**Kick-off: cargo hexacopter for hire**

Our customer rents out site equipment by the day. It wants a six-rotor drone, flown by radio through live video, to lift tools and instruments onto roofs and ridges. Its pilots change daily, packing is careless and arms will get broken. We plan on 150 aircraft a year.

What it must do:
- Lift 9.5 kg of cargo strapped underneath, at a take-off mass of up to 15 kg, and stand a 2 g pull-up at that mass.
- Hover on 2,200 W with the everyday 8 kg load, which gives nearly ten minutes with a fifth of the charge left.
- Weigh no more than 3.1 kg without batteries.
- Fit the firm's case, 850 x 750 x 200 mm inside, with propellers and batteries off.
- Let the depot replace a broken arm with hand tools in half an hour, without soldering.
- Let the pilot set the camera anywhere from level to 50 degrees up.
- Work outdoors in dry, dusty weather, from -10 to 40 C.

It starts from and lands on the firm's own cradle, so it needs no landing gear.

It must take what the firm stocks:
- two batteries, 29.6 V and 7.5 Ah, each 1.2 kg and 150 x 50 x 70 mm; we may choose their plug
- 13-inch three-blade propellers with a 6 mm bore
- cameras 19 mm wide with M2 side screws
- flight controllers with 5 mm holes on a 30.5 mm square
- video transmitters with M3 holes on a 20 mm square
- video antennas with an SMA plug.

Factory cost should stay under 1,500 euros without batteries. We are a small drone builder with two assemblers, and there is money for at most three moulds.

**Design reasoning**

## What 15 kg asks of each rotor

At 15 kg each rotor carries 15 x 9.81 / 6 = 24.5 N. The 2 g pull-up doubles that to 49 N, which sizes mounts, arms and hub.

A 13-inch disc has 0.0855 m2. Ideal hover power is 24.5 x √(24.5 / (2 x 1.225 x 0.0855)) = 265 W. I assume 0.68 for the propeller and 0.85 for motor and controller. That makes 460 W a rotor, 2,750 W in all, and 93 A at 29.6 V.

## Six discs that fit the case

| Choice | Option | Result |
|---|---|---|
| Rotors | three coaxial pairs | half the disc area: up to √2 = 1.41 times the ideal power |
| | **six separate discs** | lowest power from the given propeller |
| Arms | folding | a hinge in the bending path, for room the case does not need |
| | flat strip, 20 x 5 mm | 100 mm2, I = 208 mm4 |
| | **fixed tube, 23 x 20 mm** | 101 mm2, I = 5,880 mm4 |
| Hub | one 4 mm plate | 12.8 N m on 36 mm width: 133 MPa in bending |
| | **two 2 mm plates, 33 mm apart** | the same moment becomes 365 N in each plate's plane: 5 MPa before openings |

In a hexagon, neighbouring rotors stand one arm radius apart, so the radius must exceed 330 mm. The case allows about 398 mm. I take 353 mm, a 706 mm wheelbase, which leaves about 20 mm between tips. The arms rise 4 degrees; the lean costs 0.2% of lift.

## Arms that come off whole

The motor sits 262 mm from the pin at the tube's root. Even if the whole moment reached the pin holes, 49 N x 262 mm / 415 mm3 = 31 MPa. The 20 mm bore also takes two 14 AWG leads and a signal lead, coiled with about 45 mm to spare.

Each root sits in a clamp between the plates. The clamp is slit on one side, and long screws from above draw it shut on the tube. Two more screws pin the tube above and below, which fixes its length and angle.

The speed controller sits in a vented box on the motor mount, not in the hub. Only two power leads and one signal lead then cross the joint, and both plugs pull apart by hand. The controller's heat goes through a soft pad into an aluminium lid.

The mount is one piece: motor face, hollow cup, spigot and box. The spigot is 20.08 mm in a 20 mm bore, and a vee key clocks it. At its insert holes it sees 49 N x 56.5 mm / 366 mm3 = 7.6 MPa. Steel sleeves through the 3.5 mm roof take the preload of the motor screws, so the nylon does not creep under them.

## Rotor torque

| | Need | Motor gives |
|---|---|---|
| Hover at 15 kg, about 6,900 rpm | 390 W / 723 rad/s = 0.54 N m | 0.75 N m lasting (35 A x 0.0217) |
| 2 g pull-up | 2 x 0.54 = 1.08 N m | 1.085 N m peak (50 A x 0.0217) |

A catalogue 4214 outrunner of 440 rpm/V does this without gearing. It comes balanced, with its own bearings. The controllers are rated at 80 A.

## Getting 93 A in

The batteries share the current: 47 A each, about 50 A when nearly empty. An XT60 bears about 30 A for long (its 60 A rating is for bursts), so it would overheat. I take AS120 plugs, 60 A lasting, with 8 AWG leads. Each arm draws 16 to 17 A in hover, so an XT60 suffices there.

Both inlets feed a distribution board, which measures each one separately. The firmware holds the more loaded inlet to 60 A and allows short bursts above that. If one battery fails in flight, it lifts the limit on the other until the aircraft has landed.

## Pieces and processes

At 150 aircraft there are 900 mounts and 900 clamps a year. The cost aim rules out machining these from solid and rules out moulds for single brackets. Both hands of clamp leave one mould and differ only in the slit cut afterwards, so two moulds cover everything.

| Piece | Material | Process | What it asks of the shape |
|---|---|---|---|
| Hub plates, camera cheeks | carbon-fibre laminate, 2 mm | routed, drilled; edges of the cargo slots sanded round | flat; relief holes at tab corners |
| Arm tubes | the same, as tube with a 1.5 mm wall | sawn, notched, drilled | straight, constant section |
| Root clamps | PA6-GF30 | moulded, bored, slit | 1 degree draft, cored under the plates |
| Motor mounts | PA6-GF30 | moulded, three slides | parted on the tube's axis |
| Box lids | aluminium 5052 | laser-cut, anodised | flat |
| Battery pads | EPDM | laser-cut from adhesive sheet | flat |
| Antenna bracket, aerial holder | PA12 | sintered | lies flat; no tool |
| Distribution board | FR4 | etched, soldered | a flat for each arm |

Motors, propellers, controllers, plugs, camera, radio parts, straps and screws are bought.

## Nose, tail and boards

The camera is pinched between two cheeks whose tabs stand in slots in both plates. Friction holds its tilt.

The flight controller hangs in soft grommets under the top plate, with the distribution board below it and the video transmitter behind. A thirteen-way lead joins the two boards in a slack loop, so it does not stiffen the grommets. The video antenna leans back 30 degrees at the tail, and the receiver's aerial lies across it, behind the plate's edge.

## Building and repairing it

1. Build each arm complete, with clamp, motor and controller. The leads are soldered outside the box and their slack is fed back.
2. Hang transmitter, flight controller, sockets and antenna bracket under the top plate.
3. Screw the arms to it, which closes their clamps.
4. Fit the distribution board, plug in the arms, and stand the camera in its slots.
5. Close the hub with the bottom plate, then fit pads, antenna and propellers.

The bottom plate is the service cover. To change an arm, the depot takes out 24 screws below and four above, and pulls two plugs.

## Check against the brief

- **9.5 kg cargo, 15 kg take-off:** 3.14 + 2.4 + 9.5 = 15.04 kg, just at the limit. The larger plugs and the diodes add 0.1 kg, so it is missed by about that much. Hover torque is within the motor's rating. The cargo hangs from two 25 mm straps through four slots in the bottom plate; inside, they pass under the arm plugs, which leave 3 mm. At 2 g the cargo pulls 9.5 x 9.81 x 2 = 186 N, and a lifting sling's sevenfold strength makes that 1,300 N. Each strap breaks only at 2,500 N, and has a locking buckle, as hook-and-loop can peel open. The slots' edges are sanded round, so that they do not cut the webbing. The plate is to be tested at 2 g, and on to 3 g, aviation's usual 1.5 times the working limit.
- **2 g pull-up:** missed at the inlets, though arm and mount stresses are low: tripled at the edges of the holes, they are 93 MPa of the 400 or so that carbon tube bears, and 23 of about 100 for moist PA6-GF30. Thrust has almost no reserve, at 1.08 of 1.085 N m, and needs about 260 A for a second or so. That is 130 A an inlet, above the plug's 120 A burst rating. Both inlets need larger plugs, leads and shunts, rated well above that burst; the plugs must go on short leads, as no larger flange fits between video transmitter and hub edge. The pull-up is then to be tested, the motors' torque included; if that falls short, stronger motors must go in.
- **2,200 W with 8 kg:** missed on this estimate, at 2,350 W for 13.5 kg, and more in hot air. The propeller size is given, so less mass is the main remedy. At 40 C, in 8% thinner air and with 0.1 kg allowed for larger plugs and diodes, hover needs 2,350 x (13.6 / 13.5)^1.5 / √0.92 = 2,480 W. Four fifths of the batteries' 444 Wh then last 8.6 minutes, so the nearly ten are missed too. The cure takes 1.0 kg, as 13.6 x (2,200 / 2,480)^(2/3) = 12.6 kg, and I see no cheap way to save that. If a hover test bears this out, would the firm accept 2,480 W and 8.6 minutes, or 7.0 kg as its everyday load?
- **3.1 kg without batteries:** missed, at about 3.14 kg: 2.90 kg of pieces, 0.14 kg of leads and 0.10 kg of cargo straps. With the larger plugs and the diodes it is about 3.24 kg. So 0.14 kg has to come off, first from the tubes and mounts, whose stresses are low; how is to be worked out.
- **Case:** met, about 760 x 665 x 160 mm with the antenna on.
- **Arm change:** no soldering, met. Half an hour is to be tested.
- **Camera, level to 50 degrees:** met; it turns to 106 degrees up and 107 degrees down before it meets a plate.
- **Stocked parts:** met for the sizes given. The flight controller must also have two current inputs and suit the thirteen-way lead; to be confirmed on the firm's stock.
- **-10 to 40 C, dust:** to be tested, above all the heat in plugs and controllers. The hub and boxes are open, so dust gets in; the boards need a protective coating, which is still to be specified.
- **Three moulds:** met, two.
- **1,500 euros:** not costed; all pieces and the assembly must be priced before release. The shared clamp mould, flat laminate, printed brackets and catalogue motors serve it.

Weak spots, which I accept except where a change is named:
- The inlets' lasting 120 A holds up about 18 kg at 29.6 V, a thin margin at 15 kg.
- One battery alone holds up about 11 kg at its plug's lasting 60 A. Above that, losing one means a forced descent. The firmware therefore lifts the limit on the inlet that is left, but its plug is not rated for that. Plugs and diodes must bear the whole hover current, about 100 A, and a reserve to stop the descent, until the aircraft has landed; whether one battery gives that is to be tested.
- The batteries are in parallel. They must go on charged alike, and the second socket is live once the first is plugged in. Each inlet needs an ideal diode on the distribution board, which lets no current into a weaker battery or an open socket. Once both batteries prove alike it must be bridged for the flight, as the motors' braking current has to get back to them; its heat and the voltage under braking are to be tested.
- Replacing a motor or speed controller by itself needs soldering.
- The camera's lens stands proud of the cheeks, by about 3 mm when level and 8 mm at 50 degrees up. With careless packing it needs a cap, which has yet to be added.

The model below has neither the larger plugs, leads and shunts nor the diodes yet. I hold back its release for these, for the boards' coating and the lens cap, for the 0.14 kg to be saved, for the tests of plate, hover power, pull-up, heat, dust, arm change and landing on one battery, for the costing, and for the firm's answer on hover power.

design.py (build123d, millimetres) builds the pieces and their assembly, and ends with product, the parts list, where each made piece names the folder of its shop programs. Its other words: bodies: what moves as one, the first standing still; joins: how the copies of a body hold; joints: a tree, each at 0 in the pose drawn; holds_by: the pair that keeps a setting, or hand, or load; stops: copies that meet at the end of a range; cables: drawn only; order: each copy with the way it comes from, and how far; show: about six seconds of the product at work; beside: lies by the product; yearly: how many are made in a year; spec: the ratings, loads, sizes and flows of such a product; drives: what moves each axis; tools: tool points with their payload; balances: it walks, flies, swims or balances. Part 1 of 2:

FILE: design.py
"""13-inch FPV hexacopter: two-plate hub, six tube arms, six direct-drive rotors and a tilting camera."""

import math

from build123d import *


# ---------------------------------------------------------------- layout (nose toward -y, left arm along +x)
WHEELBASE = 706
ARMS = 6
ARM_STEP = 360 / ARMS
DIHEDRAL = 4  # the arms rise, and the rotors lean inward
HEAD = 1.65  # the hub stands on the heads of its lower screws
PLATE = 2
HUB_GAP = 33
Z_FLOOR = HEAD + PLATE
Z_ROOF = Z_FLOOR + HUB_GAP
Z_TOP = Z_ROOF + PLATE
Z_MID = Z_FLOOR + HUB_GAP / 2
M3_CLEAR, M2_CLEAR = 3.2, 2.2
INSERT_D, INSERT_SHORT, INSERT_LONG, INSERT_TAPER = 4, 3, 10, 0.2  # brass heat-set inserts M3
DRAFT, CORE_DRAFT = 1, 0.6  # on the moulded pieces, and on their long cores
LEAN, CORE_LEAN = (math.tan(math.radians(a)) for a in (DRAFT, CORE_DRAFT))

# ---------------------------------------------------------------- plates
HUB_R, HUB_END = 108, 111.5  # to the face of a clamp; to nose and tail
WAIST = (93.5, 27.5)  # where the edge turns in beside a clamp: along the arm, across it
EDGE_R, WINDOW_R = 1.6, 1.2
NOSE_NOTCH = (4.5, 8, 104)  # half width at the root and at the mouth, root from the centre
TAIL_NOTCH_TOP, TAIL_NOTCH_BOTTOM = (7.5, 11, 103), (7.5, 11, 101)
PIN_R, PIN_WINDOW = 92.5, 7  # the screw that pins a tube, and its three-cornered window
TIE_HOLES = (61, 5.5)
PAD_X = 47.5
PAD_SLOT = (27.5, 3.5)
# slots for 20 mm straps: long side x, short side x, middle y, half lengths of the long and the short side
OUTER_STRAP = (70.5, 77, 25.5, 14.7, 6.5)
TOP_SLOTS = [OUTER_STRAP, (24.3, 18, 25.5, 14.7, 6.5), (2.7, 8.9, 0, 19.5, 11.5)]
BOTTOM_SLOTS = [OUTER_STRAP, (11.8, 18.4, 63.3, 14.7, 6.5), (7.3, 13.8, 0, 19.3, 11.3)]
CARGO_SLOT = (32.8, 24, 33, 7)  # x, y, length, width; the edges are sanded round for the webbing, which is not drawn
SPARE_Y = -64.5  # free place for a satellite receiver
SPARE_WINDOW = (2.5, 12.3, 11.5)
SPARE_HOLES = [(9.2, 2), (11.7, 2), (14.5, 2.6)]  # half square, diameter
SPARE_TIES = (6.7, -39.5)
BRACKET_SCREW, HOLDER_SCREW, TAIL_HOLE = (14.8, 108), (22, 108), (9.8, 98.5)
TAB_Y, TAB_L, TAB_PLAY, TAB_RELIEF = -98.2, 10.5, 0.25, 1
TAB_WIDE_X = 14.5  # second pair of slots, for a wider camera
STACK, VTX_SQUARE, VTX_Y = 30.5, 20, 51  # M3 on the standard 30.5 and 20 mm board squares
INLET_AT = (91.3, 25.6)  # a battery socket, beside a rear clamp: along the arm, across it
INLET_CUT, INLET_SCREWS = (23.8, 12.4), 28
INLET_SHELL, INLET_WALL, INLET_PINS, INLET_PIN_D = (23, 12), 1, 11, 6  # mates with a pack's AS120 plug
INLET_H, INLET_MOUTH, INLET_CUP, INLET_FLANGE = 22, 13, 7, (33, 4)  # its body, the depth of its mouth, its solder cups and its flange

PAD_T, PAD_HALF, PAD_SHOULDER, PAD_TIP = 2, 20, 16, 36
PAD_WINDOW = (16.5, 8.5, 0, 19.5, 11)
STRAP_W, STRAP_T, STRAP_ROLL = 20, 1.3, (62, 12)  # the straps are packed rolled flat
STRAP_PLACES = [(113, 150), (131, 95)]  # on the floor between the arms: distance and bearing
CARGO_STRAP, CARGO_ROLL = (25, 1.2), (72, 18)  # width and thickness; rolled flat too
CARGO_PLACES = [(140, 30), (140, 210)]

# ---------------------------------------------------------------- root clamp and tube
TUBE_D, TUBE_BORE, TUBE_L = 23, 20, 229
TUBE_START, CLAMP_SHOULDER = -12, -12.5  # from the pin, which sets the arm's length
PIN_SEAT, PIN_SINK = 6.2, 0.6  # so deep, the pin screws end flush with the tube's bore
CLAMP_L, CLAMP_W = 2 * (HUB_R - PIN_R), 36
CLAMP_NOSE, CLAMP_NOSE_D = 5.5, 25
CLAMP_AXIS, CLAMP_MOUTH = Plane.YZ.rotated((0, -DIHEDRAL, 0)), CLAMP_L / 2 + CLAMP_NOSE
CLAMP_BORE, CLAMP_WIRE_WAY, CLAMP_SLIT = TUBE_D + 0.05, 19, 0.8  # the slit gives under 0.2 before the tube is tight
CLAMP_SCREWS = (24, 28)
CLAMP_WALL, CLAMP_FRONT, CLAMP_RING, CLAMP_PIN_BOSS, CLAMP_BOSS = 2.2, 1.4, 2.4, 10, 7.2  # cored out under the plates
LUG, LUG_H, LUG_PLAY = (3.2, 4.6), 1.2, 0.1  # pilots in the corners of the plates' three-cornered windows
SLIT_LEFT = (0, 1, 4)  # these arms' clamps are slit on their anticlockwise side
KEY_W, KEY_L, KEY_R, KEY_PLAY = 6.4, 5, 1.1, 0.15
TUBE_SCREW_BACK, TUBE_SIDE_BACK = 11.5, 9  # from the tube's end: its two screws, and two small holes in its sides

# ---------------------------------------------------------------- motor mount (origin: middle of the motor's face)
MOUNT_H = 24
AXIS_Z = -MOUNT_H / 2
MOUNT_BACK, MOUNT_CORNER, MOUNT_NOSE = -20, 18, 25.5
MOUNT_HALF, MOUNT_HALF_CORNER = 21, 19.2
CUP_D, CUP_OVAL = 37.8, 2  # wide enough for the motor's screws, and drawn out to thin the nose
CUP_ROOF, CUP_R = 3.5, 2.5
NECK_CORE = (-21, 9.9, 2.4)  # two blind holes from below thin the neck's root
MOTOR_CIRCLE, SPARE_CIRCLE = 30, 18  # four M4 on the standard 30 mm circle
M4_CLEAR, M4_SEAT = 4.3, 8.3
LIMITER_D, LIMITER_PRESS, LIMITER_FLANGE = 6, 0.06, (8, 0.8)  # steel sleeves through the roof take the preload of the motor's screws
MOUNT_EYE, FOOT_SQUARE, FOOT_HOLE = 9, 32, 2.5
MOUNT_VENT = [(11.2, 2.6), (11.2, -2.6), (16.4, -9), (17.8, 0), (16.4, 9)]
LAMP_HOLES = (2, 12.4, 1.3)
NECK_W, NECK_ROUND, NECK_BORE = 26, -32, 16.2
SPIGOT_D, SPIGOT_L, SPIGOT_RIB = TUBE_BORE + 0.08, 22, 7.5  # a light press in the tube
SPIGOT_INSERT, SPIGOT_WAY = 9.8, 6.4  # from the axis to an insert's top, and to its rib
DUCT_X, DUCT_D, DUCT_BORE, DUCT_FLARE = -35, 12.5, 10, 2.5  # it lets air through the port to the capacitors
PORT_FLOOR, PORT_RIM, PORT_RIM_D, PORT_D = 9.3, 11.3, 11.8, 14
PORT_PILOT = (7.7, 1.3)  # a small hole in the point of the port's recess: from its middle, diameter
BOX_X, BOX_L, BOX_H, BOX_R, BOX_WALL = -22, 64, 24, 4, 1.4
BOX_BACK, BOX_FRONT, LID_T = -20.5, -33.5, 1
BOX_FLOOR = BOX_BACK - BOX_WALL
BOX_SLOTS, BOX_SLOT_PITCH, BOX_SLOT_W, BOX_SLOT_DEEP = 6, 8, 4.5, 10.3
LID_SCREWS, LID_POST, LID_PILOT, LID_PILOT_L, LID_HOLE = (58, 17), 4.4, 1.3, 6, 2.1
LEAD_WINDOW_X, LEAD_WINDOW, LEAD_RAMP, BOX_WEB = -6, (14.6, 17.4), (2.4, 4.5, 13), (-18, 9)  # all leads pass from the cup into the box
SEAT_RIB, SEAT_X, SEAT_LEDGE, SEAT_PLAY = 1.2, -22, 1, 0.25  # ribs in the box carry and locate the speed controller
BAY_WALL, CRADLE_X, CRADLE_D, CRADLE_H = 1, (-46, -38), 10.7, 3.5  # thinner walls and two saddles take capacitors up to 10.5 x 17
ARM_L = (WHEELBASE / 2 - PIN_R - AXIS_Z * math.sin(math.radians(DIHEDRAL))) / math.cos(math.radians(DIHEDRAL))
NECK_END = TUBE_START + TUBE_L - ARM_L

# ---------------------------------------------------------------- motor 4214, as sold (heights above the mount)
FOOT_D, FOOT_H, SPIDER_Z, SPIDER_HUB, SPIDER_R = 8, 6.5, 2, 21, 3.2
STATOR_D, STATOR_H, STATOR_Z, STATOR_BORE, TEETH = 42, 14, 12, 18, 12
TOOTH_W, YOKE_R, SHOE_R, COIL_OVER, COIL_LINKS = 3.4, 11.6, 19.8, 2.7, (13, 17)
AIR_GAP, MAGNET_T, CAN_WALL, BASE_TOP = 0.25, 1.5, 2, 28.5
BELL_D = STATOR_D + 2 * (AIR_GAP + MAGNET_T + CAN_WALL)
BELL_SKIRT, BELL_UNDER, BELL_EDGE, BELL_CROWN, BELL_SEAT = 9.5, 30, 31.3, 34, 35.5
BELL_CROWN_D, BELL_SEAT_D, BELL_EDGE_R = 20, 18, 1.5
BELL_WINDOWS, BELL_BEVEL_Z = 6, 32.4
BELL_WINDOW = [(10.4, 0, 2.2), (19.6, -10.2, 2), (22.4, 0, 12), (19.6, 10.2, 2)]  # x, y, corner radius
BELL_HOLE, BELL_HOLE_R = 2.5, 12.8
SERRATIONS, SERRATION_R, SERRATION_DEEP = 24, 4.8, 0.5  # vees on the seat, which bite into the propeller
SHAFT_D, SHAFT_FOOT, SHAFT_TOP, SHAFT_THREAD_Z = 6, 0.5, 56, 42.5  # M6 for the propeller's nut
SHAFT_PLAY, COLLAR_D, BEARING_GAP = 0.04, 8, 0.1  # the bearings stay undrawn between two collars

# ---------------------------------------------------------------- propeller 13 x 9, three blades, as sold
PROP_R, BLADES = 165, 3
PROP_HUB_D, PROP_HUB_H, PROP_EDGE_R, PROP_LEAD_IN = 22, 10.5, 0.7, 0.4
PROP_POCKET, PROP_POCKET_DEEP, PROP_RIB = (7.1, 9), 4, 5
BLADE_ROOT_R, BLADE_TIP_R, CAMBER = 1.5, 5, 0.045
# radius; leading and trailing edge across; their heights; thickness
BLADE = [
    (7, 4.6, -5.4, 6.8, 3, 5), (26, 6.6, -9.2, 8, 0.4, 5), (46, 8, -13, 8.6, -0.6, 4.2),
    (68, 8.4, -14.4, 8.7, -1, 3.4), (92, 8, -13, 8.4, 0.6, 2.7), (116, 7, -10.8, 8.1, 2.5, 2.1),
    (136, 5.8, -8.2, 7.7, 4, 1.6), (152, 4.6, -6, 7.4, 4.9, 1.3), (PROP_R, 3.4, -4.4, 7.2, 5.5, 1),
]
AEROFOIL = [(0.03, 0.48), (0.12, 0.84), (0.32, 1), (0.58, 0.82), (0.82, 0.46), (0.97, 0.17)]  # share of the chord, share of the thickness

# ---------------------------------------------------------------- nose
CAMERA_W, CAMERA_Y, CAMERA_TILT = 19, -116, 50  # standard 19 mm micro camera, M2 side screws
CAMERA_SWING = (-157, 56)  # from its tilt as drawn until it meets the bottom and the top plate; it is flown 0 to 55 degrees up
CHEEK_X = (CAMERA_W + PLATE) / 2
CHEEK_NOSE, CHEEK_BROW, CHEEK_CHIN, CHEEK_TAIL, CHEEK_WAIST = (-134, 1), -114, -123, -85, -100
CHEEK_SLOT, CHEEK_BRIDGE = 21, 1  # slots for longer and shorter cameras
CHEEK_WINDOWS = [  # along y, and height above the pivot
    [(-124, 4.2), (-108, 4.2), (-112.8, 12.6)], [(-110.4, 13), (-104.8, 3.6), (-94.5, 13)],
    [(-126.6, -3.8), (-120.4, -13.6), (-108, -3.8)], [(-117.6, -13.6), (-97, -13.6), (-104.4, -3.6)],
]

# ---------------------------------------------------------------- tail
ANTENNA_AT, ANTENNA_LEAN, SMA_D, SMA_HOLE, SMA_HEX = (111.5, 33.4), 30, 6.35, 6.6, 8  # SMA bulkhead, 1/4-36
SHELF_T, SHELF_HALF, SHELF_L, SMA_NUT = 2.5, 7, 15, 1.6
SMA_FLANGE, SMA_KEY = 2, SMA_HEX + 0.4  # a hexagon pocket keeps the socket from turning
BRACKET_HALF, BRACKET_H, BRACKET_FRONT, BRACKET_REAR = 18.5, 6, 96.5, 112.5
BRACKET_EAR, BRACKET_PLAY = (10, 113.7, 2.2), 0.3  # x, y and radius of two ears; its tongue fills the top plate's notch
AERIAL_Y, AERIAL_Z, AERIAL_HALF, AERIAL_WIRE = 114, 6.5, 68, 2.2
AERIAL_GRIP = 0.2  # the clips squeeze its soft sleeve
HOLDER_H, HOLDER_BAR = 5.5, (94, 99.5)
RECEIVER_Y = 80

# ---------------------------------------------------------------- boards
POST_TOP, POST_LOW = 5, 10  # the upper standoffs leave room for a USB plug under the top plate
GROMMET_H, GROMMET_D, SLEEVE_D = 4.5, 6.5, 4  # the stack is tightened on a steel sleeve in each grommet
FC_T, FC_SIZE, FC_HOLE, FC_SOCKET_Y, GH_H = 1.6, 37, 5, 5, 4.2
GROMMET_LIP = (GROMMET_H - FC_T) / 2
Z_GROMMET = Z_ROOF - POST_TOP - GROMMET_H
Z_FC = Z_GROMMET + GROMMET_LIP
Z_PDB = Z_GROMMET - POST_LOW  # the back of the distribution board; its parts and sockets face the service cover
PDB_T, PDB_FLAT, PDB_CORNER = 2, 40, 10
PDB_NOSE, PDB_TAIL = (11.2, 47), (16, 55)  # half width and reach of its two tongues
PDB_INLET_Y, PDB_PLUS_X, PDB_MINUS_X, PDB_WIRE_HOLE = 49, 3.5, 11.6, 4.4  # the battery leads hook into plated holes
XT60_SHELL, XT60_WALL, XT60_PINS, XT60_PIN_D, XT60_CUP_D = (15.6, 8.2), 0.8, 7.2, 3.5, 5  # the arms' XT60 plugs
PDB_ARM_R, PDB_PIN_HOLE, PDB_TABS, PDB_TAB_SLOT = 32, 2.7, (6, 6.75), (1.7, 0.6)  # XT60PW board socket
ARM_SOCKET_BACK, ARM_SOCKET_FACE, ARM_SOCKET_NOSE, ARM_SOCKET_H, ARM_PLUG_L, ARM_PLUG_CUP = 1.85, 7.65, 7.7, 8.4, 16, 3
PDB_GH_R, PDB_GH_SIDE, PDB_FC_Y, GH_MOUTH = 36.5, 12.8, -43.5, 2.5  # JST GH sockets
PDB_SIGNAL_SIDES, PDB_VTX_FLAT = (-1, -1, 1, 1, -1, 1), 3  # on which side of each flat the arm's signal socket lies
VTX = (30, 54, 12)
CORE, CORE_PITCH, AWG14, AWG8 = 1, 1.25, 3.2, 6.5  # signal wires and their pitch; power leads, over the silicone
LEAD_R = 10  # the bends of the 14 AWG leads
PLUS_BEND = (21, 5, 77)  # a socket's red lead bends round the black lead's cup: radius, first angle, turn
ESC, ESC_X, ESC_SPREADER = (34, 17, 3.1), -12.6, (22, 1.5)  # its heat spreader lies under the bridge and the phase pads
ESC_PAD, ESC_PAD_H, ESC_PITCH, ESC_CHIP_H = 4.2, 0.4, 6.3, 0.9
ESC_PAD_X = (ESC[0] - ESC_PAD) / 2
GAP_PAD, GAP_PAD_SQUEEZE = (20, 15, 1.5), 0.3  # it takes the controller's heat to the lid, and holds the controller on its ribs
ESC_Y = BOX_FRONT + GAP_PAD[2] - GAP_PAD_SQUEEZE
BOARD_Y = ESC_Y + ESC[2]
TIE_X, TIE_STRAP, TIE_HEAD, TIE_LEADS = -19.6, (1.8, 0.8), (3.2, 3.4, 2.4), 5  # round the controller and its supply leads, which lie so far from its middle
CAPACITOR, CAPACITOR_X, CAPACITOR_SIDE, CAPACITOR_LEGS = (10, 16.5), -40, 5.45, 5
CAPACITOR_Y = BOX_FLOOR - 0.6 - CAPACITOR[0] / 2
PHASE_BEND = (2.9, BOARD_Y + ESC_PAD_H + AWG14 / 2)  # the motor's leads leave their pads lying flat, and turn into the cup
PHASE_LOOP_Y, PHASE_LOOP_PITCH, PHASE_TURNS = -1, 3.9, (250, 236, 222)  # there they lie in a loop, with 50 mm to spare
SUPPLY_X, SUPPLY_SIDE = -11.3, 3.4  # where the supply pair passes the window
COIL_X, COIL_R, COIL_TURNS = (12, 186), 7.8, 3.25  # the arm's leads lie coiled in the tube, with 45 mm to spare

UP = (Align.CENTER, Align.CENTER, Align.MIN)
DOWN = (Align.CENTER, Align.CENTER, Align.MAX)


# ================================================================ sketch helpers
def turned(x, y, degrees):
    a = math.radians(degrees)
    return x * math.cos(a) - y * math.sin(a), x * math.sin(a) + y * math.cos(a)


def both_sides(x, y):
    return [(x, y), (-x, y)]


def square(side, y=0):
    return [(sx * side / 2, y + sy * side / 2) for sx in (1, -1) for sy in (1, -1)]


def grid(dx, dy):
    return [(sx * dx / 2, sy * dy / 2) for sx in (1, -1) for sy in (1, -1)]


def round_arms(along, across):
    """A pair of places on each arm, one to either side of it."""
    return [turned(along, s * across, k * ARM_STEP) for k in range(ARMS) for s in (1, -1)]


def rounded(corners, radius=0):
    """A polygon with round corners; a corner may bring its own radius as a third number."""
    points = [c[:2] for c in corners]
    area = sum(a[0] * b[1] - a[1] * b[0] for a, b in zip(points, points[1:] + points[:1]))
    with BuildSketch(mode=Mode.PRIVATE) as shape:
        Polygon(*(points if area > 0 else points[::-1]), align=None)
        for c in corners:
            if r := c[2] if len(c) > 2 else radius:
                fillet(shape.vertices().sort_by_distance((*c[:2], 0))[0], r)
    return shape.sketch


def strap_slots(long_x, short_x, y, long_half, short_half):
    """A trapezoid slot and its mirror images."""
    return [
        rounded([(s * long_x, at - long_half), (s * short_x, at - short_half), (s * short_x, at + short_half), (s * long_x, at + long_half)], WINDOW_R)
        for s in (1, -1) for at in sorted({y, -y})
    ]


def lathe_form(profile):
    """A solid of revolution about z from (radius, height) corners."""
    with BuildPart(mode=Mode.PRIVATE) as form:
        with BuildSketch(Plane.XZ):
            Polygon(*profile, align=None)
        revolve(axis=Axis.Z)
    return form.part


# ================================================================ hub plates
def plate_outline(tail_notch):
    shoulder = (HUB_R - HUB_END * math.sin(math.radians(ARM_STEP))) / math.cos(math.radians(ARM_STEP))
    rear = [(HUB_R, CLAMP_W / 2), WAIST, turned(WAIST[0], -WAIST[1], ARM_STEP), turned(HUB_R, -CLAMP_W / 2, ARM_STEP), (shoulder, HUB_END)]
    notch = lambda root, mouth, deep: [(mouth, HUB_END), (root, deep)]
    side = [(x, -y) for x, y in (rear + notch(*NOSE_NOTCH))[::-1]] + rear + notch(*tail_notch)
    return rounded(side + [(-x, y) for x, y in side[::-1]], EDGE_R)


def shared_windows():
    pin = [rounded([turned(PIN_R + turned(PIN_WINDOW, 0, a)[0], turned(PIN_WINDOW, 0, a)[1], k * ARM_STEP) for a in (0, 120, 240)], WINDOW_R) for k in range(ARMS)]
    return pin + [Pos(x, 0) * SlotOverall(*PAD_SLOT, rotation=90, mode=Mode.PRIVATE) for x in (PAD_X, -PAD_X)]


def tab_slots():
    return [(s * x, TAB_Y) for x in (CHEEK_X, TAB_WIDE_X) for s in (1, -1)]


def shared_holes():
    """(diameter, places) of the holes that both plates have."""
    clamp = [p for s in (1, -1) for p in round_arms(PIN_R + s * CLAMP_SCREWS[0] / 2, CLAMP_SCREWS[1] / 2)]
    relief = [(x + sx * (PLATE + TAB_PLAY) / 2, y + sy * (TAB_L + TAB_PLAY) / 2) for x, y in tab_slots() for sx in (1, -1) for sy in (1, -1)]
    return [(M3_CLEAR, clamp + both_sides(*BRACKET_SCREW)), (M2_CLEAR, round_arms(*TIE_HOLES) + both_sides(*TAIL_HOLE)), (TAB_RELIEF, relief)]


def socket_places():
    x, y = turned(*INLET_AT, ARM_STEP)
    return [Pos(x, y) * Rot(0, 0, ARM_STEP), Pos(-x, y) * Rot(0, 0, 180 - ARM_STEP)]


def top_windows():
    inner, apex, half = SPARE_WINDOW
    spare = [rounded([(s * inner, SPARE_Y - half), (s * apex, SPARE_Y), (s * inner, SPARE_Y + half)], WINDOW_R) for s in (1, -1)]
    sockets = [place * RectangleRounded(*INLET_CUT, WINDOW_R, mode=Mode.PRIVATE) for place in socket_places()]
    return shared_windows() + [w for row in TOP_SLOTS for w in strap_slots(*row)] + spare + sockets


def top_holes():
    sockets = [tuple((place * Pos(s * INLET_SCREWS / 2, 0)).position)[:2] for place in socket_places() for s in (1, -1)]
    spare = [(d, square(2 * half, SPARE_Y)) for half, d in SPARE_HOLES]
    return shared_holes() + [(M3_CLEAR, square(STACK) + square(VTX_SQUARE, VTX_Y)), (M2_CLEAR, sockets + both_sides(*SPARE_TIES))] + spare


def bottom_windows():
    x, y, length, width = CARGO_SLOT
    cargo = [Pos(sx * x, sy * y) * SlotOverall(length, width, rotation=90, mode=Mode.PRIVATE) for sx in (1, -1) for sy in (1, -1)]
    return shared_windows() + [w for row in BOTTOM_SLOTS for w in strap_slots(*row)] + cargo


def bottom_holes():
    return shared_holes() + [(M3_CLEAR, both_sides(*HOLDER_SCREW))]


def hub_plate(outline, windows, holes):
    with BuildPart() as plate:
        with BuildSketch():
            add(outline)
            add(windows, mode=Mode.SUBTRACT)
            with Locations(*tab_slots()):
                Rectangle(PLATE + TAB_PLAY, TAB_L + TAB_PLAY, mode=Mode.SUBTRACT)
            for d, places in holes:
                with Locations(*places):
                    Circle(d / 2, mode=Mode.SUBTRACT)
        extrude(amount=PLATE)
    return plate.part


def make_top_plate():
    return hub_plate(plate_outline(TAIL_NOTCH_TOP), top_windows(), top_holes())


def make_bottom_plate():
    return hub_plate(plate_outline(TAIL_NOTCH_BOTTOM), bottom_windows(), bottom_holes())


def make_battery_pad():
    outline = rounded([(0, -PAD_TIP, 4), (PAD_HALF, -PAD_SHOULDER), (PAD_HALF, PAD_SHOULDER), (0, PAD_TIP, 4), (-PAD_HALF, PAD_SHOULDER), (-PAD_HALF, -PAD_SHOULDER)], 3)
    windows = strap_slots(*PAD_WINDOW)
    with BuildPart() as pad:
        with BuildSketch():
            add(outline)
            add(windows, mode=Mode.SUBTRACT)
            SlotOverall(PAD_SLOT[0] + 1, PAD_SLOT[1] + 1, rotation=90, mode=Mode.SUBTRACT)
        extrude(amount=PAD_T)
    return pad.part


def rolled_strap(width, thick, length, height):
    """Its buckle and the sewn loop that holds it lie on top of the roll."""
    straight = length - height
    with BuildPart() as strap:
        with BuildSketch(Plane.YZ):
            with Locations((0, height / 2)):
                SlotOverall(length, height)
                SlotOverall(straight + thick, thick, mode=Mode.SUBTRACT)
            with Locations((straight / 4 - 3, height + thick / 2)):
                SlotOverall(straight / 2 - 4, 3 * thick)
        extrude(amount=width / 2, both=True)
        with BuildSketch(Plane.XY.offset(height - 0.3)):
            with Locations((0, straight / 2 - 3)):
                RectangleRounded(width + 4.5, 10, 3)
                RectangleRounded(width + 0.5, 6, 1, mode=Mode.SUBTRACT)
        extrude(amount=2)
    return strap.part


def make_battery_strap():
    return rolled_strap(STRAP_W, STRAP_T, *STRAP_ROLL)


def make_cargo_strap():
    return rolled_strap(*CARGO_STRAP, *CARGO_ROLL)


# ================================================================ arm
def drafted_section(w, h):
    """A rectangle whose sides lean in from a parting line across its middle."""
    top = w / 2 - LEAN * h / 2
    return rounded([(w / 2, 0), (top, h / 2), (-top, h / 2), (-w / 2, 0), (-top, -h / 2), (top, -h / 2)])


def round_section(d):
    """A circle in six arcs, one for each side of a drafted section."""
    with BuildSketch(mode=Mode.PRIVATE) as section:
        with BuildLine():
            for start, size in ((0, 45), (45, 90), (135, 45), (180, 45), (225, 90), (315, 45)):
                CenterArc((0, 0), d / 2, start, size)
        make_face()
    return section.sketch


def cored_hole(d, below, above):
    """What two tapered pins leave, which meet at z = 0."""
    return lathe_form([(0, -below), (d / 2 + CORE_LEAN * below, -below), (d / 2, 0), (d / 2 + CORE_LEAN * above, above), (0, above)])


def clamp_body():
    """As it leaves the mould, but for the bore. Origin where the pin crosses the tube's axis."""
    block, ring, half = drafted_section(CLAMP_W, HUB_GAP), round_section(CLAMP_NOSE_D), HUB_GAP / 2
    screw_hole = cored_hole(M3_CLEAR, half, half)
    flank = lambda x: (PIN_WINDOW - x - 2 * LUG_PLAY) * math.tan(math.radians(30))
    lug = rounded([(LUG[0], -flank(LUG[0])), (LUG[1], -flank(LUG[1])), (LUG[1], flank(LUG[1])), (LUG[0], flank(LUG[0]))])
    with BuildPart() as pockets:
        with BuildSketch() as plan:
            with Locations(((CLAMP_WALL - CLAMP_FRONT) / 2, 0)):  # the nose backs the thinner front wall
                Rectangle(CLAMP_L - CLAMP_WALL - CLAMP_FRONT, CLAMP_W - 2 * CLAMP_WALL)
            Rectangle(CLAMP_L, CLAMP_WALL, mode=Mode.SUBTRACT)
            Circle(CLAMP_PIN_BOSS / 2, mode=Mode.SUBTRACT)
            with GridLocations(*CLAMP_SCREWS, 2, 2):
                Circle(CLAMP_BOSS / 2, mode=Mode.SUBTRACT)
            fillet(plan.vertices(), 1)
        extrude(amount=half, both=True, taper=-CORE_DRAFT)
        with Locations(CLAMP_AXIS):
            Cylinder(CLAMP_BORE / 2 + CLAMP_RING, 2 * CLAMP_L, mode=Mode.SUBTRACT)
    with BuildPart() as body:
        with BuildSketch(Plane.YZ.offset(CLAMP_L / 2)) as front:
            add(block)
        with BuildSketch(CLAMP_AXIS.offset(CLAMP_MOUTH)):
            add(ring)
        loft(ruled=True)
        extrude(front.sketch, amount=-CLAMP_L)
        with BuildSketch(Plane.XZ):
            with Locations((CLAMP_L / 2, 0)):
                add(drafted_section(2 * CLAMP_L, HUB_GAP + 2))
        extrude(amount=CLAMP_W, both=True, mode=Mode.INTERSECT)
        add(pockets.part, mode=Mode.SUBTRACT)
        with GridLocations(*CLAMP_SCREWS, 2, 2):
            add(screw_hole, mode=Mode.SUBTRACT)
            with Locations((0, 0, -half)):
                Cone(INSERT_D / 2, (INSERT_D - INSERT_TAPER) / 2, INSERT_LONG, align=UP, mode=Mode.SUBTRACT)
        Hole(INSERT_D / 2)
        with Locations((0, 0, half), (0, 0, -half)):
            Cylinder(PIN_SEAT / 2, 2 * PIN_SINK, mode=Mode.SUBTRACT)
        for face in (Plane.XY.offset(half), Plane.XY.rotated((180, 0, 0)).offset(half)):
            with BuildSketch(face):
                with PolarLocations(0, 3):
                    add(lug)
            extrude(amount=LUG_H, taper=8)
    return body.part


def root_clamp(slit_side):
    """Long screws from above draw the slit shut against inserts below it."""
    body = clamp_body()
    with BuildPart() as clamp:
        add(body)
        with Locations(CLAMP_AXIS.offset(CLAMP_SHOULDER)):  # the shoulder keeps the wires off the tube's edge
            Cylinder(CLAMP_BORE / 2, 2 * CLAMP_L, align=UP, mode=Mode.SUBTRACT)
            Cylinder(CLAMP_WIRE_WAY / 2, CLAMP_L, mode=Mode.SUBTRACT)
        with Locations(CLAMP_AXIS.offset(CLAMP_MOUTH)):
            Cone(CLAMP_BORE / 2 - 0.3, CLAMP_BORE / 2 + 0.3, 0.6, align=DOWN, mode=Mode.SUBTRACT)
        with Locations(CLAMP_AXIS * Pos(slit_side * CLAMP_W / 2, 0)):
            Box(CLAMP_W, CLAMP_SLIT, 2 * CLAMP_L, mode=Mode.SUBTRACT)
    return clamp.part


def make_left_clamp():
    return root_clamp(1)


def make_right_clamp():
    return root_clamp(-1)


def key_shape(play=0):
    """The vee that clocks mount and tube, from the tube's end at x = 0."""
    half = KEY_W / 2 - play
    return rounded([(2, -half, 0), (2, half, 0), (0, half, 0), (-KEY_L + 2 * play, 0, KEY_R - play), (0, -half, 0)])


def make_arm_tube():
    """Along x, with the origin at its pin."""
    end, notch = TUBE_START + TUBE_L, key_shape()
    with BuildPart() as tube:
        with BuildSketch(Plane.YZ.offset(TUBE_START)):
            Circle(TUBE_D / 2)
            Circle(TUBE_BORE / 2, mode=Mode.SUBTRACT)
        extrude(amount=TUBE_L)
        with Locations(Rot(0, DIHEDRAL, 0)):
            Cylinder(M3_CLEAR / 2, 2 * TUBE_D, mode=Mode.SUBTRACT)
        with Locations((end - TUBE_SCREW_BACK, 0, 0)):
            Cylinder(M3_CLEAR / 2, 2 * TUBE_D, mode=Mode.SUBTRACT)
        with Locations(Pos(end - TUBE_SIDE_BACK, 0, 0) * Rot(90, 0, 0)):
            Cylinder(M2_CLEAR / 2, 2 * TUBE_D, mode=Mode.SUBTRACT)
        with BuildSketch(Plane((end, 0, 0), (1, 0, 0), (0, 1, 0))):
            add(notch)
        extrude(amount=TUBE_D, mode=Mode.SUBTRACT)
    return tube.part


def along(x):
    """A plane of the mount square to the tube; its normal points outboard."""
    return Plane((x, 0, AXIS_Z), (0, 1, 0), (1, 0, 0))


def across(x, y):
    """A plane of the mount beside the tube; its normal points away from the box."""
    return Plane((x, y, AXIS_Z), (1, 0, 0), (0, 1, 0))


def cup_room():
    with BuildPart(mode=Mode.PRIVATE) as room:
        with BuildSketch(Plane.XY.offset(-MOUNT_H)):
            with Locations((CUP_OVAL / 2, 0)):
                SlotCenterToCenter(CUP_OVAL, CUP_D)
        extrude(amount=MOUNT_H - CUP_ROOF, taper=DRAFT)
        fillet(room.edges().group_by(Axis.Z)[-1], CUP_R)
    return room.part


def neck_room():
    """The wire way, between two ribs that hold the inserts of the tube's screws."""
    mouth, rib_end = NECK_END - SPIGOT_L, NECK_END - TUBE_SCREW_BACK - SPIGOT_RIB / 2
    length = -mouth - CUP_D / 2 + 3
    with BuildPart(mode=Mode.PRIVATE) as room:
        with Locations(along(mouth)):
            Cone(NECK_BORE / 2, NECK_BORE / 2 - CORE_LEAN * length, length, align=UP)
        with BuildSketch(along(rib_end)):
            with GridLocations(0, 2 * SPIGOT_WAY + SPIGOT_RIB, 1, 2):
                RectangleRounded(SPIGOT_RIB, SPIGOT_RIB, 0.8)
        extrude(amount=length, taper=-CORE_DRAFT, mode=Mode.SUBTRACT)
    return room.part


def side_rooms():
    """What opens toward the box's lid (lead window, duct), and what opens to the other side (port, duct, lamp holes)."""
    edge, (ramp_out, ramp_deep, ramp_w) = LEAD_WINDOW_X - LEAD_WINDOW[0] / 2, LEAD_RAMP
    with BuildPart(mode=Mode.PRIVATE) as near:
        with BuildSketch(across(LEAD_WINDOW_X, BOX_FLOOR - 1)):
            RectangleRounded(*LEAD_WINDOW, 2.5)
        extrude(amount=11, taper=DRAFT)
        for x, y, w in ((edge - ramp_out, BOX_FLOOR - 0.5, ramp_w), (edge + 0.6, BOX_FLOOR + ramp_deep, ramp_w - 1)):  # the supply pair bends over a ramp
            with BuildSketch(across(x, y)):
                RectangleRounded(5, w, 1.5, align=(Align.MIN, Align.CENTER))
        loft(ruled=True)
        with Locations(across(DUCT_X, BOX_FLOOR - CRADLE_H - 1)):
            Cone(DUCT_BORE / 2 + 0.25, DUCT_BORE / 2 - 0.1, CRADLE_H + 1 - BOX_FLOOR, align=UP)
    with BuildPart(mode=Mode.PRIVATE) as far:
        with BuildSketch(across(DUCT_X, PORT_FLOOR)) as drop:
            Circle(PORT_D / 2)
            Polygon((3.4, -5.8), (10, -1), (10, 1), (3.4, 5.8), align=None)
            fillet(drop.vertices().group_by(Axis.X)[-1], 0.8)
        extrude(amount=MOUNT_HALF - PORT_FLOOR + 3, taper=-DRAFT)
        with Locations(across(DUCT_X, PORT_RIM)):
            Cylinder(PORT_RIM_D / 2, 4, align=DOWN, mode=Mode.SUBTRACT)
            Cone(DUCT_BORE / 2 - 0.15, DUCT_BORE / 2, PORT_RIM, align=DOWN)
        with Locations(across(DUCT_X + PORT_PILOT[0], PORT_FLOOR)):
            Cylinder(PORT_PILOT[1] / 2, 6)
        with Locations(across(LAMP_HOLES[0], MOUNT_HALF - 1)):
            with GridLocations(0, LAMP_HOLES[1], 1, 2):
                Cylinder(LAMP_HOLES[2] / 2, 8)
    return near.part, far.part


def box_seats():
    """Ribs on the box's floor: the controller's board lies on four of them and between the others, and the capacitors in two saddles."""
    (l, w, _), floor = ESC, across(0, BOX_FLOOR + 0.2)
    inboard, outboard, side = ESC_X - l / 2, ESC_X + l / 2, w / 2 - SEAT_LEDGE
    with BuildPart(mode=Mode.PRIVATE) as seats:
        with BuildSketch(floor):
            for x, start in ((inboard - SEAT_PLAY - SEAT_RIB / 2, side), (SEAT_X, side), (outboard - 1.5, w / 2 + SEAT_PLAY)):
                with Locations((x, start + 2), (x, -start - 2)):
                    Rectangle(SEAT_RIB, 4)
            with Locations((outboard - 1.5 * SEAT_LEDGE, 0)):  # these two stand between the phase pads
                with GridLocations(0, ESC_PITCH, 1, 2):
                    Rectangle(6.5, SEAT_RIB, align=(Align.MIN, Align.CENTER))
        extrude(amount=ESC_Y - BOX_FLOOR, taper=CORE_DRAFT)
        with BuildSketch(across(ESC_X, BOARD_Y)):
            Rectangle(l + 2 * SEAT_PLAY, w + 2 * SEAT_PLAY)
        extrude(amount=BOX_FRONT - BOARD_Y, taper=-DRAFT, mode=Mode.SUBTRACT)
        with BuildSketch(floor):
            with Locations(*[(x, 0) for x in CRADLE_X]):
                Rectangle(SEAT_RIB, BOX_H - BAY_WALL)
        extrude(amount=-CRADLE_H, taper=DRAFT)
        with Locations(along(sum(CRADLE_X) / 2) * Pos(CAPACITOR_Y - (CRADLE_D - CAPACITOR[0]) / 2, 0)):
            with GridLocations(0, 2 * CAPACITOR_SIDE, 1, 2):
                Cylinder(CRADLE_D / 2, CAPACITOR[1] - 4, mode=Mode.SUBTRACT)
    return seats.part


def box_plan():
    """The room at the box's mouth: a post in each corner, and a wider bay for the capacitors."""
    end, bay_end = BOX_L / 2 - BOX_WALL, ESC_X - ESC[0] / 2 - SEAT_PLAY - SEAT_RIB / 2 - BOX_X
    wall, bay = BOX_H / 2 - BOX_WALL, BOX_H / 2 - BAY_WALL
    post_x, post_z = ((pitch - LID_POST) / 2 for pitch in LID_SCREWS)
    half = [(end, post_z), (post_x, post_z, LID_POST / 2), (post_x, wall), (bay_end, wall, 0), (bay_end, bay, 0), (-post_x, bay), (-post_x, post_z, LID_POST / 2), (-end, post_z)]
    return rounded(half + [(x, -z, *r) for x, z, *r in half[::-1]], 0.4)


def make_motor_mount():
    """Cup, neck, spigot, air duct and controller box in one moulding, parted on the tube's axis."""
    box_deep, room_plan, seats = BOX_BACK - BOX_FRONT, box_plan(), box_seats()
    vent, key_outline = rounded(MOUNT_VENT, 1.6), key_shape(KEY_PLAY)
    neck_root, neck_round = drafted_section(NECK_W, MOUNT_H), round_section(TUBE_D)
    rooms, foot_hole = [cup_room(), neck_room(), *side_rooms()], cored_hole(FOOT_HOLE, MOUNT_H / 2, MOUNT_H / 2)

    with BuildPart() as key:
        with BuildSketch(across(NECK_END, SPIGOT_D / 2 - 1.5)):
            add(key_outline)
        extrude(amount=4)
        with Locations(along(NECK_END)):
            Cylinder(TUBE_D / 2 - 0.05, 4 * KEY_L, mode=Mode.INTERSECT)
    with BuildPart() as box:
        with BuildSketch(across(BOX_X, BOX_FRONT)):
            RectangleRounded(BOX_L, BOX_H, BOX_R)
        extrude(amount=box_deep, taper=-DRAFT)
        with BuildSketch(along(BOX_X)):
            with Locations((BOX_FRONT, 0)):
                add(drafted_section(2 * box_deep, BOX_H + 2))
        extrude(amount=BOX_L, both=True, mode=Mode.INTERSECT)
    with BuildPart() as box_room:
        with BuildSketch(across(BOX_X, BOX_FRONT)):
            add(room_plan)
        extrude(amount=BOX_FLOOR - BOX_FRONT, taper=DRAFT)
        add(seats, mode=Mode.SUBTRACT)
        with BuildSketch(across(BOX_X, BOX_FRONT)):
            with GridLocations(BOX_SLOT_PITCH, 0, BOX_SLOTS, 1):
                Rectangle(BOX_SLOT_W, BOX_H + 4)
        extrude(amount=BOX_SLOT_DEEP, taper=DRAFT)
        with Locations(across(BOX_X, BOX_FRONT)):
            with GridLocations(*LID_SCREWS, 2, 2):
                Cylinder(LID_PILOT / 2, LID_PILOT_L, align=UP)
    with BuildPart() as duct:
        with BuildSketch(Plane.XY.offset(AXIS_Z)):
            with Locations((DUCT_X, BOX_BACK - 0.5)):
                Rectangle(DUCT_D / 2, 0.5 - BOX_BACK, align=Align.MIN)
                Rectangle(DUCT_D / 2 + DUCT_FLARE, DUCT_FLARE + 0.7, align=Align.MIN)
            with Locations((DUCT_X + DUCT_D / 2 + DUCT_FLARE, BOX_BACK + DUCT_FLARE + 0.2)):
                Circle(DUCT_FLARE, mode=Mode.SUBTRACT)
        revolve(axis=Axis((DUCT_X, 0, AXIS_Z), (0, 1, 0)))

    with BuildPart() as mount:
        with BuildSketch(Plane.XY.offset(AXIS_Z)) as plan:
            with BuildLine():
                for s in (1, -1):
                    ThreePointArc((MOUNT_BACK, s * MOUNT_HALF_CORNER), (0, s * MOUNT_HALF), (MOUNT_CORNER, s * MOUNT_HALF_CORNER))
                ThreePointArc((MOUNT_CORNER, MOUNT_HALF_CORNER), (MOUNT_NOSE, 0), (MOUNT_CORNER, -MOUNT_HALF_CORNER))
                Line((MOUNT_BACK, MOUNT_HALF_CORNER), (MOUNT_BACK, -MOUNT_HALF_CORNER))
            make_face()
            fillet(plan.vertices(), 3)
        extrude(amount=MOUNT_H / 2, taper=DRAFT)
        mirror(about=Plane.XY.offset(AXIS_Z))
        with BuildSketch(Plane.XY.offset(AXIS_Z)):  # a web shuts the crack between cup and box
            with Locations((BOX_WEB[0], -MOUNT_HALF)):
                Rectangle(BOX_WEB[1] - BOX_WEB[0], 3, align=Align.MIN)
        extrude(amount=BOX_H / 2 - 0.3, both=True, taper=DRAFT)
        with BuildSketch(along(MOUNT_BACK)) as root:
            add(neck_root)
        with BuildSketch(along(NECK_ROUND)):
            add(neck_round)
        loft(ruled=True)
        extrude(root.sketch, amount=1)
        with Locations(along(NECK_END)):
            Cylinder(TUBE_D / 2, NECK_ROUND - NECK_END, align=UP)
            Cylinder(SPIGOT_D / 2, SPIGOT_L - 1, align=DOWN)
        with Locations(along(NECK_END - SPIGOT_L)):
            Cone(SPIGOT_D / 2 - 0.8, SPIGOT_D / 2, 1, align=UP)
        with Locations(across(DUCT_X, PORT_RIM)):
            Cylinder(PORT_RIM_D / 2, 4, align=DOWN)
        add([key.part, box.part, duct.part])
        add([box_room.part, *rooms], mode=Mode.SUBTRACT)
        for flip in (0, 180):
            with Locations(Pos(NECK_END - TUBE_SCREW_BACK, 0, AXIS_Z) * Rot(flip, 0, 0) * Pos(0, 0, TUBE_D / 2)):
                Cylinder(INSERT_D / 2, TUBE_D / 2, align=DOWN, mode=Mode.SUBTRACT)

        # the motor's face
        with BuildSketch():
            with PolarLocations(0, 4):
                add(vent)
        extrude(amount=-CUP_ROOF - CUP_R, taper=-DRAFT, mode=Mode.SUBTRACT)
        with PolarLocations(MOTOR_CIRCLE / 2, 4, 45):
            Hole((LIMITER_D - LIMITER_PRESS) / 2)
            with Locations((0, 0, -CUP_ROOF)):
                Cone(M4_SEAT / 2 + CORE_LEAN * (MOUNT_H - CUP_ROOF), M4_SEAT / 2, MOUNT_H - CUP_ROOF, align=DOWN, mode=Mode.SUBTRACT)
        with PolarLocations(SPARE_CIRCLE / 2, 4, 45):
            Hole(M3_CLEAR / 2)
        with Locations(*[(x, y, AXIS_Z) for x, y in square(FOOT_SQUARE)]):
            add(foot_hole, mode=Mode.SUBTRACT)
        Hole(MOUNT_EYE / 2)
        x, y, d = NECK_CORE
        with Locations((x, y, -CUP_R), (x, -y, -CUP_R)):
            Cone(d / 2 + CORE_LEAN * MOUNT_H, d / 2, MOUNT_H, align=DOWN, mode=Mode.SUBTRACT)
    return mount.part

def make_box_lid():
    """It is the speed controller's heat sink too; nothing is fixed to it."""
    with BuildPart() as lid:
        with BuildSketch():
            RectangleRounded(BOX_L, BOX_H, BOX_R)
            with GridLocations(*LID_SCREWS, 2, 2):
                Circle(LID_HOLE / 2, mode=Mode.SUBTRACT)
        extrude(amount=LID_T)
    return lid.part


# ================================================================ motor
def spider_outline():
    with BuildSketch(mode=Mode.PRIVATE) as spider:
        Circle(SPIDER_HUB / 2)
        with PolarLocations(MOTOR_CIRCLE / 4 + FOOT_D / 4, 4, 45):
            SlotOverall(MOTOR_CIRCLE / 2 + FOOT_D / 2, FOOT_D)
        fillet([v for v in spider.vertices() if abs(math.hypot(v.X, v.Y) - SPIDER_HUB / 2) < 0.01 and min(abs(v.X), abs(v.Y)) > 0.1], SPIDER_R)
    return spider.sketch


def make_motor_base():
    bore, tube = SHAFT_D / 2 + BEARING_GAP, STATOR_BORE / 2
    spider = spider_outline()
    column = lathe_form([(0, FOOT_H), (SPIDER_HUB / 2 - 0.5, FOOT_H), (SPIDER_HUB / 2 - 0.5, STATOR_Z), (tube, STATOR_Z), (tube, BASE_TOP - 0.4), (tube - 0.4, BASE_TOP), (0, BASE_TOP)])
    with BuildPart() as base:
        with BuildSketch():
            add(spider)
        extrude(amount=FOOT_H)
        Cylinder(MOTOR_CIRCLE / 2 - FOOT_D / 2, SPIDER_Z, align=UP, mode=Mode.SUBTRACT)  # it stands on its four feet
        add(column)
        Hole(bore)
        with PolarLocations(MOTOR_CIRCLE / 2, 4, 45):
            Hole(2)  # M4
    return base.part


def make_motor_stator():
    with BuildPart() as coil:
        for x in (YOKE_R + 0.2, SHOE_R - 0.7):
            with BuildSketch(Plane((x, 0, STATOR_H / 2), (0, 1, 0), (1, 0, 0))):
                RectangleRounded(0.48 * x, STATOR_H + 2 * COIL_OVER, 2.2)
        loft(ruled=True)
    with BuildPart() as stator:
        with BuildSketch():
            Circle(STATOR_D / 2)
            Circle(SHOE_R, mode=Mode.SUBTRACT)
            with PolarLocations(SHOE_R, TEETH, 180 / TEETH):
                Rectangle(4, 2, mode=Mode.SUBTRACT)
            Circle(YOKE_R)
            with PolarLocations((YOKE_R + SHOE_R) / 2, TEETH):
                Rectangle(SHOE_R - YOKE_R + 1, TOOTH_W)
            Circle(STATOR_BORE / 2, mode=Mode.SUBTRACT)
        extrude(amount=STATOR_H)
        with PolarLocations(0, TEETH):
            add(coil.part)
        with BuildSketch(Plane.XY.offset(-COIL_OVER - 0.5)):  # the links from coil to coil
            Circle(COIL_LINKS[1])
            Circle(COIL_LINKS[0], mode=Mode.SUBTRACT)
        extrude(amount=1.2)
    return stator.part


def make_motor_bell():
    """Can, magnets, spoked top and shaft, as their maker balances them."""
    r, shaft, plain, collar = BELL_D / 2, SHAFT_D / 2, (SHAFT_D - SHAFT_PLAY) / 2, COLLAR_D / 2
    can, poles = r - CAN_WALL, r - CAN_WALL - MAGNET_T
    low, high, stator_top = SPIDER_Z - BEARING_GAP, BASE_TOP + BEARING_GAP, STATOR_Z + STATOR_H
    window = rounded(BELL_WINDOW)
    section = rounded([
        (0, SHAFT_FOOT), (collar, SHAFT_FOOT), (collar, low), (shaft, low), (shaft, high), (collar, high), (collar, BELL_UNDER),
        (can, BELL_UNDER), (can, stator_top), (poles, stator_top), (poles, STATOR_Z), (can, STATOR_Z), (can, BELL_SKIRT), (r, BELL_SKIRT, 0.4),
        (r, BELL_EDGE, BELL_EDGE_R), (BELL_CROWN_D / 2, BELL_CROWN), (BELL_SEAT_D / 2, BELL_SEAT), (plain, BELL_SEAT), (plain, SHAFT_THREAD_Z),
        (shaft, SHAFT_THREAD_Z), (shaft, SHAFT_TOP - 0.7), (shaft - 0.7, SHAFT_TOP), (0.8, SHAFT_TOP), (0, SHAFT_TOP - 1.4),
    ])
    with BuildPart() as opening:
        with BuildSketch(Plane.XY.offset(BELL_BEVEL_Z)) as edge:
            add(window)
        extrude(amount=BELL_UNDER - BELL_BEVEL_Z - 1)
        extrude(edge.sketch, amount=BELL_CROWN - BELL_BEVEL_Z + 0.5, taper=-30)
    with BuildPart() as vee:
        with BuildSketch(Plane((SERRATION_R, 0, BELL_SEAT), (0, 1, 0), (1, 0, 0))):
            Polygon((0, -SERRATION_DEEP), (SERRATION_DEEP + 0.1, 0.1), (-SERRATION_DEEP - 0.1, 0.1), align=None)
        extrude(amount=BELL_CROWN_D / 2 - SERRATION_R)
    with BuildPart() as bell:
        with BuildSketch(Plane.XZ):
            add(section)
        revolve(axis=Axis.Z)
        with PolarLocations(0, SERRATIONS):
            add(vee.part, mode=Mode.SUBTRACT)
        with PolarLocations(0, BELL_WINDOWS, 180 / BELL_WINDOWS):
            add(opening.part, mode=Mode.SUBTRACT)
        with Locations((0, 0, BELL_CROWN)):
            with PolarLocations(BELL_HOLE_R, BELL_WINDOWS):
                Hole(BELL_HOLE / 2)
    return bell.part


# ================================================================ propellers
def blade_section(x, lead, trail, lead_z, trail_z, thick, hand):
    """A thin, cambered aerofoil."""
    nose, tail = Vector(x, hand * lead, lead_z), Vector(x, hand * trail, trail_z)
    chord = tail - nose
    up = Vector(0, hand * chord.Z, -hand * chord.Y).normalized()
    skin = lambda side: [nose + chord * u + up * (4 * u * (1 - u) * CAMBER * chord.length + side * t * thick / 2) for u, t in AEROFOIL]
    steps = [math.acos(1 - 2 * u) for u, _ in AEROFOIL]
    steps = [0, *steps, math.pi, *(math.tau - s for s in steps[::-1]), math.tau]
    return Face(Wire([Edge.make_spline([nose, *skin(1), tail, *skin(-1)[::-1]], periodic=True, parameters=steps)]))


def propeller(hand):
    """hand 1 lifts when it turns anticlockwise, seen from above."""
    r, h = PROP_HUB_D / 2, PROP_HUB_H
    sections = [blade_section(*row, hand) for row in BLADE]
    tip = rounded([(0, -r * 2 * hand, 0), (PROP_R - 0.1, -r * 2 * hand, 0), (PROP_R - 0.1, (BLADE[-1][1] + 0.6) * hand, BLADE_TIP_R), (BLADE[-2][0], (BLADE[-2][1] + 0.3) * hand, 0), (BLADE[-3][0], r * hand, 0), (0, r * hand, 0)])
    with BuildPart() as blade:
        loft(sections)
        extrude(tip, amount=2 * h, both=True, mode=Mode.INTERSECT)
    with BuildPart() as prop:
        Cylinder(r, h, align=UP, rotation=(0, 0, 180))
        with PolarLocations(0, BLADES):
            add(blade.part)
        on_hub = [edge for edge in prop.edges() if abs(math.hypot((edge @ 0.5).X, (edge @ 0.5).Y) - r) < 0.01]
        fillet([edge for edge in on_hub if edge.geom_type == GeomType.BSPLINE], BLADE_ROOT_R)
        fillet(prop.edges().filter_by(GeomType.CIRCLE).sort_by(Axis.Z)[-1], PROP_EDGE_R)
        with BuildSketch(Plane.XY.offset(h)) as pockets:
            Circle(PROP_POCKET[1])
            Circle(PROP_POCKET[0], mode=Mode.SUBTRACT)
            with PolarLocations(sum(PROP_POCKET) / 2, BLADES):  # a rib behind each blade
                Rectangle(6, PROP_RIB, mode=Mode.SUBTRACT)
            fillet(pockets.vertices(), 0.8)
        extrude(amount=-PROP_POCKET_DEEP, mode=Mode.SUBTRACT)
        Hole(SHAFT_D / 2)
        Cone(SHAFT_D / 2 + PROP_LEAD_IN, SHAFT_D / 2, PROP_LEAD_IN, align=UP, mode=Mode.SUBTRACT)
    return prop.part


def make_propeller_ccw():
    return propeller(1)


def make_propeller_cw():
    return propeller(-1)


# ================================================================ nose and tail
def cheek_outline():
    """Along y and z, with the origin on the camera's pivot."""
    half, tab = HUB_GAP / 2, TAB_L / 2
    edge = lambda s: [(TAB_Y - tab, s * half, 0), (TAB_Y - tab, s * (half + PLATE), 0.4), (TAB_Y + tab, s * (half + PLATE), 0.4), (TAB_Y + tab, s * half, 0)]
    corners = [(*CHEEK_NOSE, 3), (CHEEK_CHIN, -half, 4), *edge(-1), (CHEEK_TAIL - 2, -half, 1), (CHEEK_WAIST, 0, 3), (CHEEK_TAIL, half, 1), *edge(1)[::-1], (CHEEK_BROW, half, 3)]
    return rounded([(y - CAMERA_Y, z, r) for y, z, r in corners])


def cheek_reliefs():
    return [(TAB_Y - CAMERA_Y + sy * TAB_L / 2, sz * HUB_GAP / 2) for sy in (1, -1) for sz in (1, -1)]


def cheek_windows():
    length = (CHEEK_SLOT - M2_CLEAR) / 2 - CHEEK_BRIDGE
    slots = [Pos(s * (CHEEK_SLOT - length) / 2, 0) * SlotOverall(length, M2_CLEAR, mode=Mode.PRIVATE) for s in (1, -1)]
    return [rounded([(y - CAMERA_Y, z) for y, z in window], 0.85) for window in CHEEK_WINDOWS] + slots


def make_camera_cheek():
    outline, windows = cheek_outline(), cheek_windows()
    with BuildPart() as cheek:
        with BuildSketch():
            add(outline)
            add(windows, mode=Mode.SUBTRACT)
            Circle(M2_CLEAR / 2, mode=Mode.SUBTRACT)
            with Locations(*cheek_reliefs()):
                Circle(TAB_RELIEF * 0.75, mode=Mode.SUBTRACT)
        extrude(amount=PLATE)
    return cheek.part


def make_camera():
    """It looks along z, and turns about x."""
    with BuildPart() as camera:
        with BuildSketch(Plane.XY.offset(-5)):
            RectangleRounded(CAMERA_W, CAMERA_W, 2)
        extrude(amount=5)
        with BuildSketch(Plane.XY.offset(-3.4)):  # the seam where its board lies between the halves of the case
            Rectangle(CAMERA_W + 1, CAMERA_W + 1)
            RectangleRounded(CAMERA_W - 0.6, CAMERA_W - 0.6, 1.7, mode=Mode.SUBTRACT)
        extrude(amount=0.8, mode=Mode.SUBTRACT)
        for z, size, corner in ((0, CAMERA_W, 2), (4.5, 15, 5)):  # the front slopes up to the lens
            with BuildSketch(Plane.XY.offset(z)):
                RectangleRounded(size, size, corner)
        loft(ruled=True)
        Box(CAMERA_W, 6, 3.5, align=UP)  # bosses for the side screws
        with BuildSketch(Plane.XY.offset(4.5)):  # fluted lock ring
            Circle(7.2)
            with PolarLocations(7.5, 16):
                Circle(0.7, mode=Mode.SUBTRACT)
        extrude(amount=3.5)
        with Locations((0, 0, 4.5)):
            Cylinder(6, 9, align=UP)  # M12 lens barrel
        with Locations((0, 0, 13.5)):
            Cylinder(6.8, 5.5, align=UP)
        with Locations((0, 0, 19)):
            Cylinder(5, 1, align=DOWN, mode=Mode.SUBTRACT)
        with Locations((0, -5, -5)):
            Box(8, 3.5, 2.5, align=DOWN)  # socket of its lead
        with Locations(*[Pos(s * CAMERA_W / 2, 0, 0) * Rot(0, s * 90, 0) for s in (1, -1)]):
            Cylinder(1, 4, align=DOWN, mode=Mode.SUBTRACT)
    return camera.part


def make_camera_lens():
    with BuildPart() as lens:
        with BuildSketch(Plane.XZ):
            with BuildLine():
                Polyline((0, 1.8), (0, 0), (5, 0), (5, 0.7))
                RadiusArc((5, 0.7), (0, 1.8), -12)
            make_face()
        revolve(axis=Axis.Z)
    return lens.part


def antenna_place(y0=0, z0=0):
    return Pos(0, ANTENNA_AT[0] - y0, ANTENNA_AT[1] - z0) * Rot(-ANTENNA_LEAN, 0, 0)


def make_antenna_bracket():
    """Origin on the top plate's underside, between its two screws."""
    y0 = BRACKET_SCREW[1]
    shelf = antenna_place(y0, Z_ROOF)
    plan = rounded([(BRACKET_HALF, BRACKET_REAR - y0, 3), (-BRACKET_HALF, BRACKET_REAR - y0, 3), (-BRACKET_HALF, -4, 2), (-SHELF_HALF - 4, BRACKET_FRONT - y0, 2), (SHELF_HALF + 4, BRACKET_FRONT - y0, 2), (BRACKET_HALF, -4, 2)])
    (root, mouth, deep), (ear_x, ear_y, ear_r) = TAIL_NOTCH_TOP, BRACKET_EAR
    side = [(root - BRACKET_PLAY, deep + BRACKET_PLAY - y0, EDGE_R), (mouth - 2 * BRACKET_PLAY, HUB_END - y0), (mouth - 2 * BRACKET_PLAY, ear_y - y0)]
    tongue = rounded(side + [(-x, *rest) for x, *rest in side[::-1]])
    with BuildPart() as bracket:
        extrude(plan, amount=-BRACKET_H)
        with BuildSketch(Plane.XY.offset(PLATE)):
            add(tongue)
            with Locations(*both_sides(ear_x, ear_y - y0)):
                Circle(ear_r)
        extrude(amount=-PLATE - BRACKET_H)
        with Locations(shelf):
            Box(2 * SHELF_HALF - 1, SHELF_L - 2, 30, mode=Mode.SUBTRACT)
        with BuildSketch(shelf):
            RectangleRounded(2 * SHELF_HALF, SHELF_L, 1.5)
        extrude(amount=-SHELF_T - SMA_FLANGE)
        with BuildSketch(shelf * Pos(0, 0, -SHELF_T)):
            RegularPolygon(SMA_KEY / 2, 6, major_radius=False, rotation=30)
        extrude(amount=-SMA_FLANGE, mode=Mode.SUBTRACT)
        with Locations(shelf):
            Hole(SMA_HOLE / 2)
        with Locations(*both_sides(BRACKET_SCREW[0], 0)):
            Hole(M3_CLEAR / 2)
            Cylinder(INSERT_D / 2, INSERT_SHORT, align=DOWN, mode=Mode.SUBTRACT)
    return bracket.part


def make_aerial_holder():
    """Origin on the bottom plate, between its two screws; the aerial snaps into a clip behind each."""
    x, y0 = HOLDER_SCREW
    front, rear = (y - y0 for y in HOLDER_BAR)
    side = [(x - 7, front), (x + 4, -2), (x + 4, HUB_END - y0), (x - 4, HUB_END - y0), (x - 4, -2), (x - 9, rear)]
    plan = rounded(side + [(-u, v) for u, v in side[::-1]], 1)
    wire = (AERIAL_Y - y0, AERIAL_Z - Z_FLOOR)
    with BuildPart() as clip:
        with BuildSketch(Plane.YZ):
            with Locations(wire):
                Circle(AERIAL_WIRE / 2 + 1.1)
            with Locations((1, 0)):
                Rectangle(wire[0] - 1, wire[1] - 0.7, align=Align.MIN)
            with Locations(wire):
                Circle((AERIAL_WIRE - AERIAL_GRIP) / 2, mode=Mode.SUBTRACT)
                Polygon((-0.75, 0), (0.75, 0), (0.75, 1.2), (1.3, 2.4), (-1.3, 2.4), (-0.75, 1.2), align=None, mode=Mode.SUBTRACT)
        extrude(amount=2.5, both=True)
    with BuildPart() as holder:
        extrude(plan, amount=HOLDER_H)
        with Locations(*both_sides(x, 0)):
            add(clip.part)
            Hole(M3_CLEAR / 2)
            Cylinder(INSERT_D / 2, INSERT_SHORT, align=UP, mode=Mode.SUBTRACT)
    return holder.part
